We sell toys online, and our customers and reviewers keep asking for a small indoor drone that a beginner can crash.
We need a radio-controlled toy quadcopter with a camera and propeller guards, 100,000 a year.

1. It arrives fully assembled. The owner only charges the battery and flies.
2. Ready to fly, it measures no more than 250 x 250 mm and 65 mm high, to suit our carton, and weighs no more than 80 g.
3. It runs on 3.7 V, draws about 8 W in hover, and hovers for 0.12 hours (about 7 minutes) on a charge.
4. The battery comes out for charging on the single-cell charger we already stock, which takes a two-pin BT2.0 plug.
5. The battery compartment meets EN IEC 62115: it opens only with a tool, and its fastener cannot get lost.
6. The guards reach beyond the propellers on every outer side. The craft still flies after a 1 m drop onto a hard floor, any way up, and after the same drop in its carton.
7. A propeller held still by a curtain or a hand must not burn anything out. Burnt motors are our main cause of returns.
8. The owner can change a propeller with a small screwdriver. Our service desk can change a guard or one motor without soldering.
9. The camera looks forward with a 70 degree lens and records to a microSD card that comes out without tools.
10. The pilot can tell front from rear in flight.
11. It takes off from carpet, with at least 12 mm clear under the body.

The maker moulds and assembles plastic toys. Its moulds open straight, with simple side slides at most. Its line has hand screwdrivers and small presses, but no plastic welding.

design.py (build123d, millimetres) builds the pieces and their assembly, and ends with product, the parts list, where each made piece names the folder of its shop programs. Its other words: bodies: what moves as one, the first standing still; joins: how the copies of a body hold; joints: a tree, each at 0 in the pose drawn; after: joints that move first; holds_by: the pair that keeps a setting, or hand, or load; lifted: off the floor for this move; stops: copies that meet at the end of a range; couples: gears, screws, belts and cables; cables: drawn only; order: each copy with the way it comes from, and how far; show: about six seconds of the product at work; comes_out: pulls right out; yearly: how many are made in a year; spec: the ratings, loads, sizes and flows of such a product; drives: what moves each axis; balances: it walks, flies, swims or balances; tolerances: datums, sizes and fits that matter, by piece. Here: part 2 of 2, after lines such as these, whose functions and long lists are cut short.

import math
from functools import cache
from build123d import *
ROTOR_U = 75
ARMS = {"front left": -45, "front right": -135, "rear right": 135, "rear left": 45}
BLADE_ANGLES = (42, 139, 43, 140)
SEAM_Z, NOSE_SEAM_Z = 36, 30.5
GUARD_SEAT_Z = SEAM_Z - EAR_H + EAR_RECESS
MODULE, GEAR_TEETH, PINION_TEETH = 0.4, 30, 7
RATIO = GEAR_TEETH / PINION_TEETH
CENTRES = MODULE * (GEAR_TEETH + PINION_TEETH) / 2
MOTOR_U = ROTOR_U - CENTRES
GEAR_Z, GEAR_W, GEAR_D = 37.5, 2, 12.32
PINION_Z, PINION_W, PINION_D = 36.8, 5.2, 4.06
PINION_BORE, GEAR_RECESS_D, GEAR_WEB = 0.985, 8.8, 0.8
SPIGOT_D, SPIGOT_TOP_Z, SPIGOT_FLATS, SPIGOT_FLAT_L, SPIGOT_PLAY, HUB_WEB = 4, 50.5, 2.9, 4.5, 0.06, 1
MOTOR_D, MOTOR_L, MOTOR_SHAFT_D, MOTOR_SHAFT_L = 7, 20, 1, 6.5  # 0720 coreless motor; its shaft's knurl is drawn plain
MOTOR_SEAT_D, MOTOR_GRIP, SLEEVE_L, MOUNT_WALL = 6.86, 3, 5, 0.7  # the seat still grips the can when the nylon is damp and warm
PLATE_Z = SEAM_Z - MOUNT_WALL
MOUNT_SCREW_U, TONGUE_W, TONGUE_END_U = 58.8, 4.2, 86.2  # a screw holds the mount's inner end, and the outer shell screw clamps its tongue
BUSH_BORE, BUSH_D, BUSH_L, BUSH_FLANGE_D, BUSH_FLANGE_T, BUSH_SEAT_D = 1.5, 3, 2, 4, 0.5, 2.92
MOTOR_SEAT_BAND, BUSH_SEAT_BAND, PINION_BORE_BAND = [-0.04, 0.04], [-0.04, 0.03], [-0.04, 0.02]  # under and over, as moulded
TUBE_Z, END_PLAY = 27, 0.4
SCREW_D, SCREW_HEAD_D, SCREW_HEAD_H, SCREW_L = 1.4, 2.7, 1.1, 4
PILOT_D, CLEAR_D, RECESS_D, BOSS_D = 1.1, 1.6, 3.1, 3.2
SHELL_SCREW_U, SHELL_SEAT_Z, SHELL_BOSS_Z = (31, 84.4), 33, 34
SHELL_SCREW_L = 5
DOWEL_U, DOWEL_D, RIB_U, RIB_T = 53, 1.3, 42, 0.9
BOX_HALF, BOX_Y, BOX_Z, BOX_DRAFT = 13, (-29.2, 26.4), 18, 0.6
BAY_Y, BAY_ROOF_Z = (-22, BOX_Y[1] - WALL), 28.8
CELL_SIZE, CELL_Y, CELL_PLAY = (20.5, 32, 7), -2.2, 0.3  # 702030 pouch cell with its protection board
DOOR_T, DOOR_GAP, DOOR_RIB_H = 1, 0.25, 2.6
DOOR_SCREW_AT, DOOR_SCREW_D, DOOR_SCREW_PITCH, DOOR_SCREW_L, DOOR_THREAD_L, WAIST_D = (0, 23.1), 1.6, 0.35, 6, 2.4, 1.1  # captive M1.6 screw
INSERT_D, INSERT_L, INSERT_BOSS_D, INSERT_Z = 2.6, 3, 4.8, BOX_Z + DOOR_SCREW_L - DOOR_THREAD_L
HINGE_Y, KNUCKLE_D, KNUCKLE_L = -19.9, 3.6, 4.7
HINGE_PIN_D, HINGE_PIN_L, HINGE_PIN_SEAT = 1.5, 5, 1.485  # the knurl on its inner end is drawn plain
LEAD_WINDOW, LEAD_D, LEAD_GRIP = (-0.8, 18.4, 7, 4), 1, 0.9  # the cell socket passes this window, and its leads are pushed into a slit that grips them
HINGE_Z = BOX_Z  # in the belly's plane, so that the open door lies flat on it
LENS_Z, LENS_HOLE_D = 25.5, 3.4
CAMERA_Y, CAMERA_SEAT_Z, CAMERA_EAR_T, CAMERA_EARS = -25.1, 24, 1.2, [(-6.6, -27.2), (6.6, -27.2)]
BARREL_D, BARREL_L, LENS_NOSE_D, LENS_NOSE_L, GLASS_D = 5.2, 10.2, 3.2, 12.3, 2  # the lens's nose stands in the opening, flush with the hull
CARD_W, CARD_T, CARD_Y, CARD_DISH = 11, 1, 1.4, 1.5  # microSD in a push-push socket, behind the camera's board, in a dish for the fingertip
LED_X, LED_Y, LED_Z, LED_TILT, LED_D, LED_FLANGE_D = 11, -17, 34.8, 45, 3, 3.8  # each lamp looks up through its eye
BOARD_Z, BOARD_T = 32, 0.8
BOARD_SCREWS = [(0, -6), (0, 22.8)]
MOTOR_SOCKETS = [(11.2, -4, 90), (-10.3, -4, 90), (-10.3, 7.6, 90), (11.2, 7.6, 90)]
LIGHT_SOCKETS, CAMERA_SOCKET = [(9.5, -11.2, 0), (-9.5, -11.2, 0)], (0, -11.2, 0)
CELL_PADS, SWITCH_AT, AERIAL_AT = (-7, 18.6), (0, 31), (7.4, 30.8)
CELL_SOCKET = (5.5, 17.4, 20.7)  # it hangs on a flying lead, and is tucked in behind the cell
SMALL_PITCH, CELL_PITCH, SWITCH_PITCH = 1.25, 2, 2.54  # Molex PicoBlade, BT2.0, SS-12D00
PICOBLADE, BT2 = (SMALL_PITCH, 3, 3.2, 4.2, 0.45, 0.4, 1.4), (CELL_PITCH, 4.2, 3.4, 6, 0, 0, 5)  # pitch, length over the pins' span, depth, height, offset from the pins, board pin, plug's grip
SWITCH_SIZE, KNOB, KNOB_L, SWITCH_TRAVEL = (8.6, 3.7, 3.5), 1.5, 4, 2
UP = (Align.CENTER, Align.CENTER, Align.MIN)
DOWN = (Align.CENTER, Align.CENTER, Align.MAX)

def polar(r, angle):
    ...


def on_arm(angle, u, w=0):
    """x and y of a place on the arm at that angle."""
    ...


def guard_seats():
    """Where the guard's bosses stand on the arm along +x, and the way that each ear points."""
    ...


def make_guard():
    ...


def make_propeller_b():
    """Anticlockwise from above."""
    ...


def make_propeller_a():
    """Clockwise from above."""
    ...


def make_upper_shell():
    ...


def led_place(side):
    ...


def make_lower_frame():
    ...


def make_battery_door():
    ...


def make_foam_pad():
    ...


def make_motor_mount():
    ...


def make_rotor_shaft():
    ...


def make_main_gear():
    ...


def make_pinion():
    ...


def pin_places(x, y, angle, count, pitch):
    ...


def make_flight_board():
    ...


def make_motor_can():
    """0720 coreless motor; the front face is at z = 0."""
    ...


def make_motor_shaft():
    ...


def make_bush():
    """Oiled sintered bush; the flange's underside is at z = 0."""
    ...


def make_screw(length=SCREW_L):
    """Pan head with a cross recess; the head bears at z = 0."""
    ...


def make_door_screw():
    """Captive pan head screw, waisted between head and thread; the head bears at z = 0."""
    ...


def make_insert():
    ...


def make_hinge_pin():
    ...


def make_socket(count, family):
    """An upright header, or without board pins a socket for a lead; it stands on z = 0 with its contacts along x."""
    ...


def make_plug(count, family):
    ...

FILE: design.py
def make_switch_case():
    """SS-12D00 slide switch; it stands on z = 0."""
    with BuildPart() as case:
        Box(*SWITCH_SIZE, align=UP)
        with Locations((0, 0, SWITCH_SIZE[2])):
            Box(KNOB + SWITCH_TRAVEL, KNOB + 0.1, 2, align=DOWN, mode=Mode.SUBTRACT)
        with Locations(*pin_places(0, 0, 0, 3, SWITCH_PITCH)):
            Cylinder(0.35, BOARD_T + 1, align=DOWN)
    return case.part


def make_switch_knob():
    with BuildPart() as knob:
        with Locations((SWITCH_TRAVEL / 2, 0, SWITCH_SIZE[2] - 1.95)):
            Box(KNOB, KNOB, KNOB_L + 1.95, align=UP)
    return knob.part


def make_led():
    """3 mm lamp; its flange stands on z = 0."""
    with BuildPart() as led:
        Cylinder(LED_D / 2, 5.2, align=UP)
        fillet(led.edges().sort_by(Axis.Z)[-1], 1.4)
        Cylinder(LED_FLANGE_D / 2, 1, align=UP)
        Box(3, 0.5, 2, align=DOWN)
    return led.part


def make_cell():
    with BuildPart() as cell:
        Box(*CELL_SIZE, align=UP)
        fillet(cell.edges().filter_by(Axis.Y), 1.5)
    return cell.part


def make_camera():
    """Lens, holder with two ears, recorder board and card slot; the optical axis lies on the board's front face at the origin."""
    ear_z = CAMERA_SEAT_Z - LENS_Z
    with BuildPart() as camera:
        with Locations((0, 0.4, 2.8)):
            Box(16, 0.8, 15)
        with Locations((0, 1.45, 1.8)):
            Box(CARD_W + 1.6, 1.3, 12.6)
        with Locations((0, CARD_Y, BOX_Z + 0.1 - LENS_Z)):
            Box(CARD_W, CARD_T, 3.5, align=UP)
        with Locations((0, -3.2, 0)):
            Box(8, 6.4, 7)
        with BuildSketch(Plane.XY):
            Polygon((0, 0), (0, 0.1 - LENS_NOSE_L), (GLASS_D / 2, 0.1 - LENS_NOSE_L), (GLASS_D / 2, -LENS_NOSE_L), (LENS_NOSE_D / 2 - 0.3, -LENS_NOSE_L), (LENS_NOSE_D / 2, 0.3 - LENS_NOSE_L),
                    (LENS_NOSE_D / 2, -BARREL_L), (BARREL_D / 2, -BARREL_L), (BARREL_D / 2, 0), align=None)
        revolve(axis=Axis.Y)
        with BuildSketch(Plane.XY.offset(ear_z)):
            ears = [(x, y - CAMERA_Y) for x, y in CAMERA_EARS]
            SlotCenterPoint((0, ears[0][1]), ears[0], BOSS_D + 0.2)
            with Locations(*ears):
                Circle(CLEAR_D / 2, mode=Mode.SUBTRACT)
        extrude(amount=CAMERA_EAR_T)
    return camera.part


# ---- Places
ROTOR_AT = [(*on_arm(angle, ROTOR_U), 0) for angle in ARMS.values()]
MOTOR_AT = [(*on_arm(angle, MOTOR_U), 0) for angle in ARMS.values()]
SPIN = [(0, 0, way) for way in (-1, 1, -1, 1)]  # clockwise from above on one diagonal, anticlockwise on the other
BOARD_TOP = BOARD_Z + BOARD_T
FLIP = Rot(X=180)

if __name__ == "__main__":
    mounts = [Location(at, (0, 0, angle)) for at, angle in zip(ROTOR_AT, ARMS.values())]
    rotors = [Location(at, (0, 0, angle)) for at, angle in zip(ROTOR_AT, BLADE_ANGLES)]
    pinions = [Location(at, (0, 0, arm + 180 / PINION_TEETH - RATIO * (turn - arm - 180))) for at, arm, turn in zip(MOTOR_AT, ARMS.values(), BLADE_ANGLES)]
    motors = [Pos(at) * Pos(Z=PLATE_Z) for at in MOTOR_AT]
    headers = [Location((x, y, BOARD_TOP), (0, 0, angle)) for x, y, angle in [*MOTOR_SOCKETS, *LIGHT_SOCKETS, CAMERA_SOCKET]]
    cell_socket, switch = Plane(CELL_SOCKET, x_dir=(0, 1, 0), z_dir=(-1, 0, 0)).location, Pos(*SWITCH_AT, BOARD_Z) * FLIP
    mount, bush, shaft, gear, pinion = make_motor_mount(), make_bush(), make_rotor_shaft(), make_main_gear(), make_pinion()
    propeller_a, propeller_b, can, motor_shaft = make_propeller_a(), make_propeller_b(), make_motor_can(), make_motor_shaft()
    screw, shell_screw, socket, plug, led = make_screw(), make_screw(SHELL_SCREW_L), make_socket(2, PICOBLADE), make_plug(2, PICOBLADE), make_led()
    assembly = Compound(children=[
        Location() * make_lower_frame(),  # Lower frame-1
        Location() * make_upper_shell(),  # Upper shell-1
        Location() * make_guard(),  # Guard-1
        *[Pos(*on_arm(angle, at.X, at.Y), GUARD_SEAT_Z) * FLIP * screw for at, _ in guard_seats() for angle in ARMS.values()],  # Guard screw
        rotors[0] * propeller_a,  # White propeller A-1
        rotors[1] * propeller_b,  # White propeller B-1
        rotors[2] * propeller_a,  # Black propeller A-1
        rotors[3] * propeller_b,  # Black propeller B-1
        *[place * Pos(Z=SPIGOT_TOP_Z + HUB_WEB) * screw for place in rotors],  # Propeller screw
        *[place * gear for place in rotors],  # Main gear
        *[place * shaft for place in rotors],  # Rotor shaft
        *[place * mount for place in mounts],  # Motor mount
        *[Pos(*on_arm(angle, MOUNT_SCREW_U), SEAM_Z) * screw for angle in ARMS.values()],  # Mount screw
        *[place * seat * bush for seat in (Pos(Z=SEAM_Z), Pos(Z=TUBE_Z) * FLIP) for place in mounts],  # Bush
        *[place * pinion for place in pinions],  # Pinion
        *[place * can for place in motors[0::2]],  # Motor A can
        *[place * motor_shaft for place in motors[0::2]],  # Motor A shaft
        *[place * can for place in motors[1::2]],  # Motor B can
        *[place * motor_shaft for place in motors[1::2]],  # Motor B shaft
        *[Pos(*on_arm(angle, u), SHELL_SEAT_Z) * FLIP * shell_screw for u in SHELL_SCREW_U for angle in ARMS.values()],  # Shell screw
        Pos(Z=BOARD_Z) * make_flight_board(),  # Flight board-1
        *[Pos(x, y, BOARD_TOP) * screw for x, y in BOARD_SCREWS],  # Board screw
        *[place * socket for place in headers[:-1]],  # Small socket
        *[place * plug for place in headers[:-1]],  # Small plug
        headers[-1] * make_socket(4, PICOBLADE),  # Camera socket-1
        headers[-1] * make_plug(4, PICOBLADE),  # Camera plug-1
        cell_socket * make_socket(2, BT2),  # Cell socket-1
        cell_socket * make_plug(2, BT2),  # Cell plug-1
        switch * make_switch_case(),  # Switch-1
        switch * make_switch_knob(),  # Switch knob-1
        *[led_place(side) * led for side in (1, -1)],  # LED
        Pos(0, CAMERA_Y, LENS_Z) * make_camera(),  # Camera-1
        *[Pos(x, y, CAMERA_SEAT_Z + CAMERA_EAR_T) * screw for x, y in CAMERA_EARS],  # Camera screw
        Pos(0, CELL_Y, BAY_ROOF_Z) * make_foam_pad(),  # Foam pad-1
        Pos(0, CELL_Y, BOX_Z + DOOR_T) * make_cell(),  # Cell-1
        Location() * make_battery_door(),  # Battery door-1
        *[Location((side * BOX_HALF, HINGE_Y, HINGE_Z), (0, -90 * side, 0)) * make_hinge_pin() for side in (1, -1)],  # Hinge pin
        Pos(*DOOR_SCREW_AT, BOX_Z) * FLIP * make_door_screw(),  # Door screw-1
        Pos(*DOOR_SCREW_AT, INSERT_Z) * FLIP * make_insert(),  # Door insert-1
    ])


# ---- Wiring
def lead(d, colour, *through):
    return {"d": d, "finish": colour + " plastic", "through": [["frame", list(at), list(way)] for at, way in through]}


def plug_tops(x, y, angle, count):
    """Where the wires leave a plug on top of the board."""
    return [(*tuple(p + polar(PICOBLADE[4], angle + 90))[:2], BOARD_TOP + PICOBLADE[3] + PICOBLADE[6]) for p in pin_places(x, y, angle, count, SMALL_PITCH)]


def motor_leads(k):
    """Down from the can, up the leg, and along the arm on either side of its bosses to the plug. Red or white is plus, on pin 1."""
    angle, bottom, leads = list(ARMS.values())[k], PLATE_Z - MOTOR_L, []
    sides = (-1, 1) if MOTOR_SOCKETS[k][0] > 0 else (1, -1)
    for side, colour, top in zip(sides, ("red", "blue") if k % 2 else ("white", "black"), plug_tops(*MOTOR_SOCKETS[k], 2)):
        run = [(67.9, 0.7, bottom, 0, -1), (65.6, 0.7, bottom - 2.3, -1, 0), (63.3, 0.7, bottom, 0, 1), (62, 1.6, 26, -0.2, 1), (MOUNT_SCREW_U, 2.4, 32.6, -1, 0.9),
               (DOWEL_U, 2.4, 35.3, -1, 0), (42, 2.2, 35.3, -1, 0), (SHELL_SCREW_U[0], 2.5, 35.4, -1, 0.05), (21.2, 1.4, 36, -1, 0.5)]
        through = [((*on_arm(angle, u, side * w), z), (*on_arm(angle, du), dz)) for u, w, z, du, dz in run]
        way = (Vector(*top[:2]) - through[-1][0][:2]).normalized()
        leads.append(lead(0.6, colour, *through, (Vector(top) - way * 2.4 + (0, 0, 2.4), way), (top, (0, 0, -1))))
    return leads


def light_leads(k):
    tops, (run, fall) = sorted(plug_tops(*LIGHT_SOCKETS[k], 2)), polar(2, LED_TILT)
    legs = [(math.copysign(LED_X, tops[0][0]) + side, LED_Y + run, LED_Z - fall) for side in (-1, 1)]
    return [lead(0.4, colour, (top, (0, 0, 1)), ((top[0], top[1] - 1.3, top[2] + 1.4), (0, -1, 0)), ((top[0], top[1] - 2.6, top[2]), (0, 0, -1)), ((leg[0], top[1] - 2.6, leg[2] + 1), (0, 0, -1)),
                 ((leg[0], leg[1] + 0.8, leg[2] - 0.3), (0, -1, 0)), (leg, (0, -run, fall))) for colour, top, leg in zip(("red", "black"), tops, legs)]


def flying_lead(colour, side, z):
    """From the board through the slit in the bay's roof, across the bay and round into the socket: some 30 mm, so that the socket comes well out of the bay."""
    (x0, y0), (x1, y1, z1) = CELL_PADS, CELL_SOCKET
    x0, y1, r = x0 + side * CELL_PITCH / 2, y1 - side * CELL_PITCH / 2, (z - z1) / 2
    turn, apart = x1 + 1.9, y0 - side * 0.7
    return lead(LEAD_D, colour, ((x0, y0, BOARD_Z), (0, 0, -1)), ((x0, y0, z + 3.3), (0, 0, -1)), ((x0 + 3.3, y0, z), (1, 0, 0)), ((turn, apart, z), (1, 0, 0)),
                ((turn + r, apart, z1 + r), (0, 0, -1)), ((turn, y1, z1), (-1, 0, 0)), ((x1, y1, z1), (-1, 0, 0)))


def cell_lead(colour, side, x, y, z):
    """From the cell's end, past the door's boss and round into the plug."""
    end, x1, y1, z1 = CELL_Y + CELL_SIZE[1] / 2, CELL_SOCKET[0] - BT2[3] - BT2[6], CELL_SOCKET[1] - side * CELL_PITCH / 2, CELL_SOCKET[2]
    turn, r = x1 - 2, math.hypot(y - y1, z - z1) / 2
    return lead(LEAD_D, colour, ((x, end, z), (0, 1, 0)), ((x - 3.4, (end + y) / 2 + 1, z), (-1, 1.1, 0)), ((turn, y, z), (-1, 0, 0)),
                ((turn - r, (y + y1) / 2, (z + z1) / 2), (0, y1 - y, z1 - z)), ((turn, y1, z1), (1, 0, 0)), ((x1, y1, z1), (1, 0, 0)))


camera_leads = [lead(0.5, colour, ((x, CAMERA_Y + 0.4, LENS_Z + 10.3), (0, 0, 1)), ((x, -16, z + 3), (0, 1, 0)), ((x, y, z), (0, 0, -1)))
                for colour, (x, y, z) in zip(("red", "black", "yellow", "white"), plug_tops(*CAMERA_SOCKET, 4))]
cell_leads = [flying_lead("red", -1, 26.8), flying_lead("black", 1, 28), cell_lead("red", -1, 0.6, 23.7, 23.9), cell_lead("black", 1, -1, 21.8, 24.8)]
aerial = lead(0.6, "grey", ((*AERIAL_AT, BOARD_TOP), (0, 0, 1)), ((4.5, 33.5, 38), (-1, 0.6, 0.3)), ((-4, 34, 39), (-1, -0.5, 0)), ((-9, 25, 40), (0, -1, 0)), ((-9, 20, 40), (0, -1, 0)))

# ---- Product
PROPELLERS = ["White propeller A-1", "White propeller B-1", "Black propeller A-1", "Black propeller B-1"]
MOTORS = [(f"Motor {'AB'[k % 2]} can-{k // 2 + 1}", f"Motor {'AB'[k % 2]} shaft-{k // 2 + 1}") for k in range(4)]
BLACK, WHITE = "#1b2024 plastic", "#f2f5f5 plastic"
ABOVE, BELOW = [0, 0, 1], [0, 0, -1]
DOOR_OPEN, DOOR_SCREW_OUT = 180, round(360 * (INSERT_Z - BOX_Z - DOOR_T) / DOOR_SCREW_PITCH)
HOVER = 1440


def copies(name, count, first=1):
    return [f"{name}-{n}" for n in range(first, first + count)]


def put(names, way, travel):
    return {"put": names, "from": way, "travel": travel}


def drive_steps(n):
    return [{"group": f"motor {n}", "steps": [{"put": list(MOTORS[n - 1])}, put([f"Pinion-{n}"], ABOVE, 8)]},
            {"group": f"drive {n}", "steps": [{"put": [f"Motor mount-{n}"]}, put([f"Bush-{n}"], ABOVE, 5), put([f"Bush-{n + 4}"], BELOW, 5), put([f"Rotor shaft-{n}"], BELOW, 24),
                                              put([f"Main gear-{n}"], ABOVE, 12), put([f"@motor {n}"], BELOW, 20)]}]


def coreless(way, grams):
    return {"bought": f"coreless DC motor 0720, 3.7 V 1 A 50000 rpm, knurled shaft, {way}", "material": "steel", "finish": "nickel", "grams": grams}


def connector(name, grams):
    return {"bought": name, "material": "PA6", "finish": "#efe9d8 plastic", "grams": grams}


def spin(*speeds):
    return {f"rotor {n}": HOVER * turns for n, turns in enumerate(speeds, 1)}


tapping = {"bought": f"TAPPING {SCREW_D}x{SCREW_L}"}
slide_switch = {"bought": "slide switch SS-12D00, 50 V 0.5 A", "material": "steel"}

product = {
    "name": "Toy camera quadcopter with propeller guard",
    "yearly": 100000,
    "pieces": {
        "Lower frame": {"folder": "lower_frame", "material": "ABS", "finish": WHITE},
        "Upper shell": {"folder": "upper_shell", "material": "ABS", "finish": BLACK},
        "Guard": {"folder": "guard", "material": "PP", "finish": BLACK},
        "White propeller A": {"folder": "propeller_a", "material": "PP", "finish": WHITE},
        "White propeller B": {"folder": "propeller_b", "material": "PP", "finish": WHITE},
        "Black propeller A": {"folder": "propeller_a", "material": "PP", "finish": BLACK},
        "Black propeller B": {"folder": "propeller_b", "material": "PP", "finish": BLACK},
        "Main gear": {"folder": "main_gear", "material": "PA6", "finish": "#dfe6e6 plastic"},
        "Pinion": {"folder": "pinion", "material": "acetal (POM)", "finish": "#dfe6e6 plastic"},
        "Motor mount": {"folder": "motor_mount", "material": "PA6", "finish": BLACK},
        "Rotor shaft": {"folder": "rotor_shaft", "material": "stainless steel 304", "finish": "stainless steel"},
        "Battery door": {"folder": "battery_door", "material": "ABS", "finish": WHITE},
        "Foam pad": {"folder": "foam_pad", "material": "foam", "finish": "black foam"},
        "Flight board": {"folder": "flight_board", "material": "FR4", "finish": "green"},
        "Motor A can": coreless("anticlockwise", 3.12), "Motor A shaft": coreless("anticlockwise", 0.08),
        "Motor B can": coreless("clockwise", 3.12), "Motor B shaft": coreless("clockwise", 0.08),
        "Bush": {"bought": "flanged sintered bronze bush, oiled, 1.5 x 3 x 2", "material": "sintered bronze", "finish": "bronze", "grams": 0.11},
        "Cell": {"bought": "LiPo pouch cell 702030, 3.7 V 300 mAh 25C, with protection circuit and thermistor, 32 x 20.5 x 7 overall", "finish": "aluminium", "grams": 8},
        "Camera": {"bought": "camera module, 70 degree lens, recorder board with microSD card in a push-push socket, 3.7 V 0.7 W", "finish": "black plastic", "grams": 2.5},
        "LED": {"bought": "white LED lamp, 3 mm, diffused, 20 mA, leads cropped", "finish": "clear", "grams": 0.06},
        "Switch": {**slide_switch, "finish": "nickel", "grams": 0.25}, "Switch knob": {**slide_switch, "material": "PA6", "finish": "black plastic", "grams": 0.02},
        "Small socket": connector("PicoBlade header 53047, 2 pins, 1 A", 0.06), "Small plug": connector("PicoBlade plug 51021, 2 pins, 1 A", 0.04),
        "Camera socket": connector("PicoBlade header 53047, 4 pins, 1 A", 0.1), "Camera plug": connector("PicoBlade plug 51021, 4 pins, 1 A", 0.07),
        "Cell socket": connector("BT2.0 battery connector, socket for a lead, with 2 brass pin terminals, 9 A", 0.15), "Cell plug": connector("BT2.0 battery connector, plug with 2 brass socket terminals, 9 A", 0.15),
        "Shell screw": {"bought": f"TAPPING {SCREW_D}x{SHELL_SCREW_L}"}, "Propeller screw": tapping, "Camera screw": tapping, "Mount screw": tapping, "Board screw": tapping, "Guard screw": tapping,
        "Door screw": {"bought": f"captive pan head screw M{DOOR_SCREW_D} x {DOOR_SCREW_L}, cross recess, waisted shank", "material": "steel", "finish": "zinc steel", "grams": 0.13,
                       "threads": [{"male": True, "d": DOOR_SCREW_D, "pitch": DOOR_SCREW_PITCH, "from": [0, 0, DOOR_THREAD_L - DOOR_SCREW_L], "to": [0, 0, -DOOR_SCREW_L]}]},
        "Door insert": {"bought": f"INSERT M{DOOR_SCREW_D}x{INSERT_L}"},
        "Hinge pin": {"bought": f"knurled pin for plastics, {HINGE_PIN_D} x {HINGE_PIN_L}", "material": "steel", "finish": "zinc steel", "grams": 0.07},
    },
    "bodies": {
        "frame": ["Lower frame-1"],
        **{f"rotor {n}": [f"Main gear-{n}", f"Rotor shaft-{n}", PROPELLERS[n - 1], f"Propeller screw-{n}"] for n in (1, 2, 3, 4)},
        **{f"motor {n}": [MOTORS[n - 1][1], f"Pinion-{n}"] for n in (1, 2, 3, 4)},
        "door": ["Battery door-1", *copies("Hinge pin", 2)], "door screw": ["Door screw-1"], "knob": ["Switch knob-1"],
    },
    "joins": [
        ["Door insert-1", "Lower frame-1", "press"], ["Foam pad-1", "Lower frame-1", "glue"], *[[name, "Battery door-1", "press"] for name in copies("Hinge pin", 2)],
        *[[f"Bush-{n + k}", f"Motor mount-{n}", "press"] for n in (1, 2, 3, 4) for k in (0, 4)],
        *[[f"Main gear-{n}", f"Rotor shaft-{n}", "press"] for n in (1, 2, 3, 4)],
        *[[can_name, f"Motor mount-{n}", "press"] for n, (can_name, _) in enumerate(MOTORS, 1)],
        *[[f"Pinion-{n}", shaft_name, "press"] for n, (_, shaft_name) in enumerate(MOTORS, 1)],
        *[[name, "Flight board-1", "solder"] for name in [*copies("Small socket", 6), "Camera socket-1", "Switch-1"]],
        *[[name, name.replace("plug", "socket"), "press"] for name in [*copies("Small plug", 6), "Camera plug-1", "Cell plug-1"]],  # friction locks that pull apart by hand
        *[[name, "Lower frame-1", "glue"] for name in copies("LED", 2)],
    ],
    "joints": [
        *[{"name": f"rotor {n}", "type": "hinge", "on": "frame", "moves": f"rotor {n}", "at": [*ROTOR_AT[n - 1][:2], GEAR_Z], "axis": SPIN[n - 1]} for n in (1, 2, 3, 4)],
        *[{"name": f"motor {n}", "type": "hinge", "on": "frame", "moves": f"motor {n}", "at": [*MOTOR_AT[n - 1][:2], PLATE_Z], "axis": SPIN[n - 1]} for n in (1, 2, 3, 4)],
        # Undone, the screw comes off the insert's thread only: it stays captive in the door's collar and swings with the door
        {"name": "door screw", "type": "screw", "on": "frame", "moves": "door screw", "at": [*DOOR_SCREW_AT, BOX_Z], "axis": BELOW, "pitch": DOOR_SCREW_PITCH, "range": [0, DOOR_SCREW_OUT], "comes_out": True},
        {"name": "door", "type": "hinge", "on": "frame", "moves": "door", "at": [0, HINGE_Y, HINGE_Z], "axis": [-1, 0, 0], "range": [0, DOOR_OPEN],
         "after": {"door screw": DOOR_SCREW_OUT}, "holds_by": ["Door screw-1", "Battery door-1"], "lifted": True},
        {"name": "switch", "type": "slide", "on": "frame", "moves": "knob", "at": [*SWITCH_AT, BOARD_Z - SWITCH_SIZE[2]], "axis": [-1, 0, 0], "range": [0, SWITCH_TRAVEL], "holds_by": ["Switch-1", "Switch knob-1"]},
    ],
    "stops": [{"joint": "door", "at": at, "between": ["Battery door-1", "Lower frame-1"]} for at in (0, DOOR_OPEN)]
    + [{"joint": "switch", "at": at, "between": ["Switch knob-1", "Switch-1"]} for at in (0, SWITCH_TRAVEL)],
    "couples": [{"follows": f"motor {n}", "drive": f"rotor {n}", "ratio": -RATIO, "between": [f"Pinion-{n}", f"Main gear-{n}"]} for n in (1, 2, 3, 4)],
    # 0.71 mN m an ampere over 0.1 A idle, 30:7 gearing at 90%, acetal on nylon, greased. Hover: 7000 rpm, 1.6 mN m, 0.7 A a motor.
    # The controller reads each motor's shunt and holds its current to 1 A: 2.4 mN m, 8600 rpm in still air and 105 g of thrust in all.
    # It ramps the duty up at the start. A blocked rotor (1 ohm) reaches 1 A at a quarter of the duty; after 0.1 s of that, all four motors are cut.
    # A propeller is driven by the flats of its gear's hub; its screw only holds it down, and locks in the thread that it forms.
    # A propellers go on the A motors' rotors, B on B; the letters that tell them apart are left off.
    "drives": [{"joint": f"rotor {n}", "by": list(MOTORS[n - 1]), "rated": 0.002, "peak": 0.0024, "speed": 54000, "brake": False} for n in (1, 2, 3, 4)],
    "balances": True,
    # Rails
    #   BAT   3.7 V (3.0 to 4.2), 7.5 A at most from the cell, through its plug, the socket and the flying lead that is soldered to J1.
    #   VSW   BAT behind the high-side MOSFET Q5, which the slide switch SW1 turns on: 2.2 A in hover, 4.3 A at most.
    #         SW1 is the stop: off, it cuts motors, camera and logic.
    #   +3V0  from VSW by the regulator U4, 250 mA: controller U1, gyroscope and accelerometer U2, receiver U3.
    # Loads
    #   Motors 1 to 4, 1 A each: low-side MOSFETs Q1 to Q4 (5.7 A) with flyback diodes D1 to D4, sockets J2 to J5, two leads along each arm.
    #     Each source returns through a 50 milliohm shunt, which is filtered into an analogue input of U1.
    #   Eye lights, 16 mA each at most: Q6 and a resistor each, sockets J6 and J7, two leads each.
    #   Camera, 0.2 A: VSW, ground, four leads.
    #   Aerial: a 31 mm quarter-wave wire on J9. The drives have no brakes and no encoders; U2 closes the loop, and a divider reports the cell's voltage.
    "cables": [*(c for k in range(4) for c in motor_leads(k)), *light_leads(0), *light_leads(1), *camera_leads, *cell_leads, aerial],
    "order": [
        *(step for n in (1, 2, 3, 4) for step in drive_steps(n)),
        {"group": "board", "steps": [{"put": ["Flight board-1"]}, put([*copies("Small socket", 6), "Camera socket-1"], ABOVE, 5), put(["Switch-1", "Switch knob-1"], BELOW, 5)]},
        {"put": ["Lower frame-1"]},
        put(["Door insert-1"], BELOW, 10),
        {"put": ["Camera-1"], "path": [[0, 1.6, 0], [0, 0, 25]]}, put(copies("Camera screw", 2), ABOVE, 25),
        put(["@board"], ABOVE, 20), put(copies("Board screw", 2), ABOVE, 15),
        put(copies("LED", 2), ABOVE, 10),
        *(put([f"@drive {n}"], ABOVE, 25) for n in (1, 2, 3, 4)), put(copies("Mount screw", 4), ABOVE, 15),
        put([*copies("Small plug", 6), "Camera plug-1"], ABOVE, 10),
        put(["Upper shell-1"], ABOVE, 25), put(copies("Shell screw", 8), BELOW, 40),
        put(["Guard-1"], ABOVE, 25), put(copies("Guard screw", 12), BELOW, 40),
        put(PROPELLERS, ABOVE, 20), put(copies("Propeller screw", 4), ABOVE, 12),
        {"group": "cell connector", "steps": [{"put": ["Cell socket-1"]}, put(["Cell plug-1"], [-1, 0, 0], 8)]},
        put(["Foam pad-1"], BELOW, 30), put(["Cell-1"], BELOW, 32), put(["@cell connector"], BELOW, 15),
        put(["Battery door-1"], BELOW, 25), put(["Hinge pin-1"], [1, 0, 0], 8), put(["Hinge pin-2"], [-1, 0, 0], 8), put(["Door screw-1"], BELOW, 25),
    ],
    "show": [{"move": {"switch": SWITCH_TRAVEL}, "seconds": 0.3}, {"light": True, "seconds": 0.3}, {"move": spin(0.5, 0.5, 0.5, 0.5), "seconds": 1, "steady": True}, {"move": spin(1.75, 1.75, 1.75, 1.75), "seconds": 1.5, "steady": True},
             {"move": spin(2.25, 2.25, 2.75, 2.75), "seconds": 1, "steady": True}, {"move": spin(3.25, 2.75, 3.75, 3.25), "seconds": 1, "steady": True},
             {"move": spin(4, 3.5, 4.5, 4), "seconds": 1, "steady": True}],
    # The drive's press fits are gauged with plugs
    "tolerances": {
        "Motor mount": {"features": [{"at": [-CENTRES, 0, PLATE_Z - MOTOR_GRIP / 2], "d": MOTOR_SEAT_D, "size": MOTOR_SEAT_BAND},
                                     {"at": [0, 0, SEAM_Z - BUSH_L], "d": BUSH_SEAT_D, "size": BUSH_SEAT_BAND}]},
        "Pinion": {"features": [{"at": [0, 0, PINION_Z + PINION_W / 2], "d": PINION_BORE, "size": PINION_BORE_BAND}]},
    },
    "spec": {"size": [227, 227, 56.5], "grams": 60, "volts": 3.7, "watts": 8, "run_hours": 0.12},
}
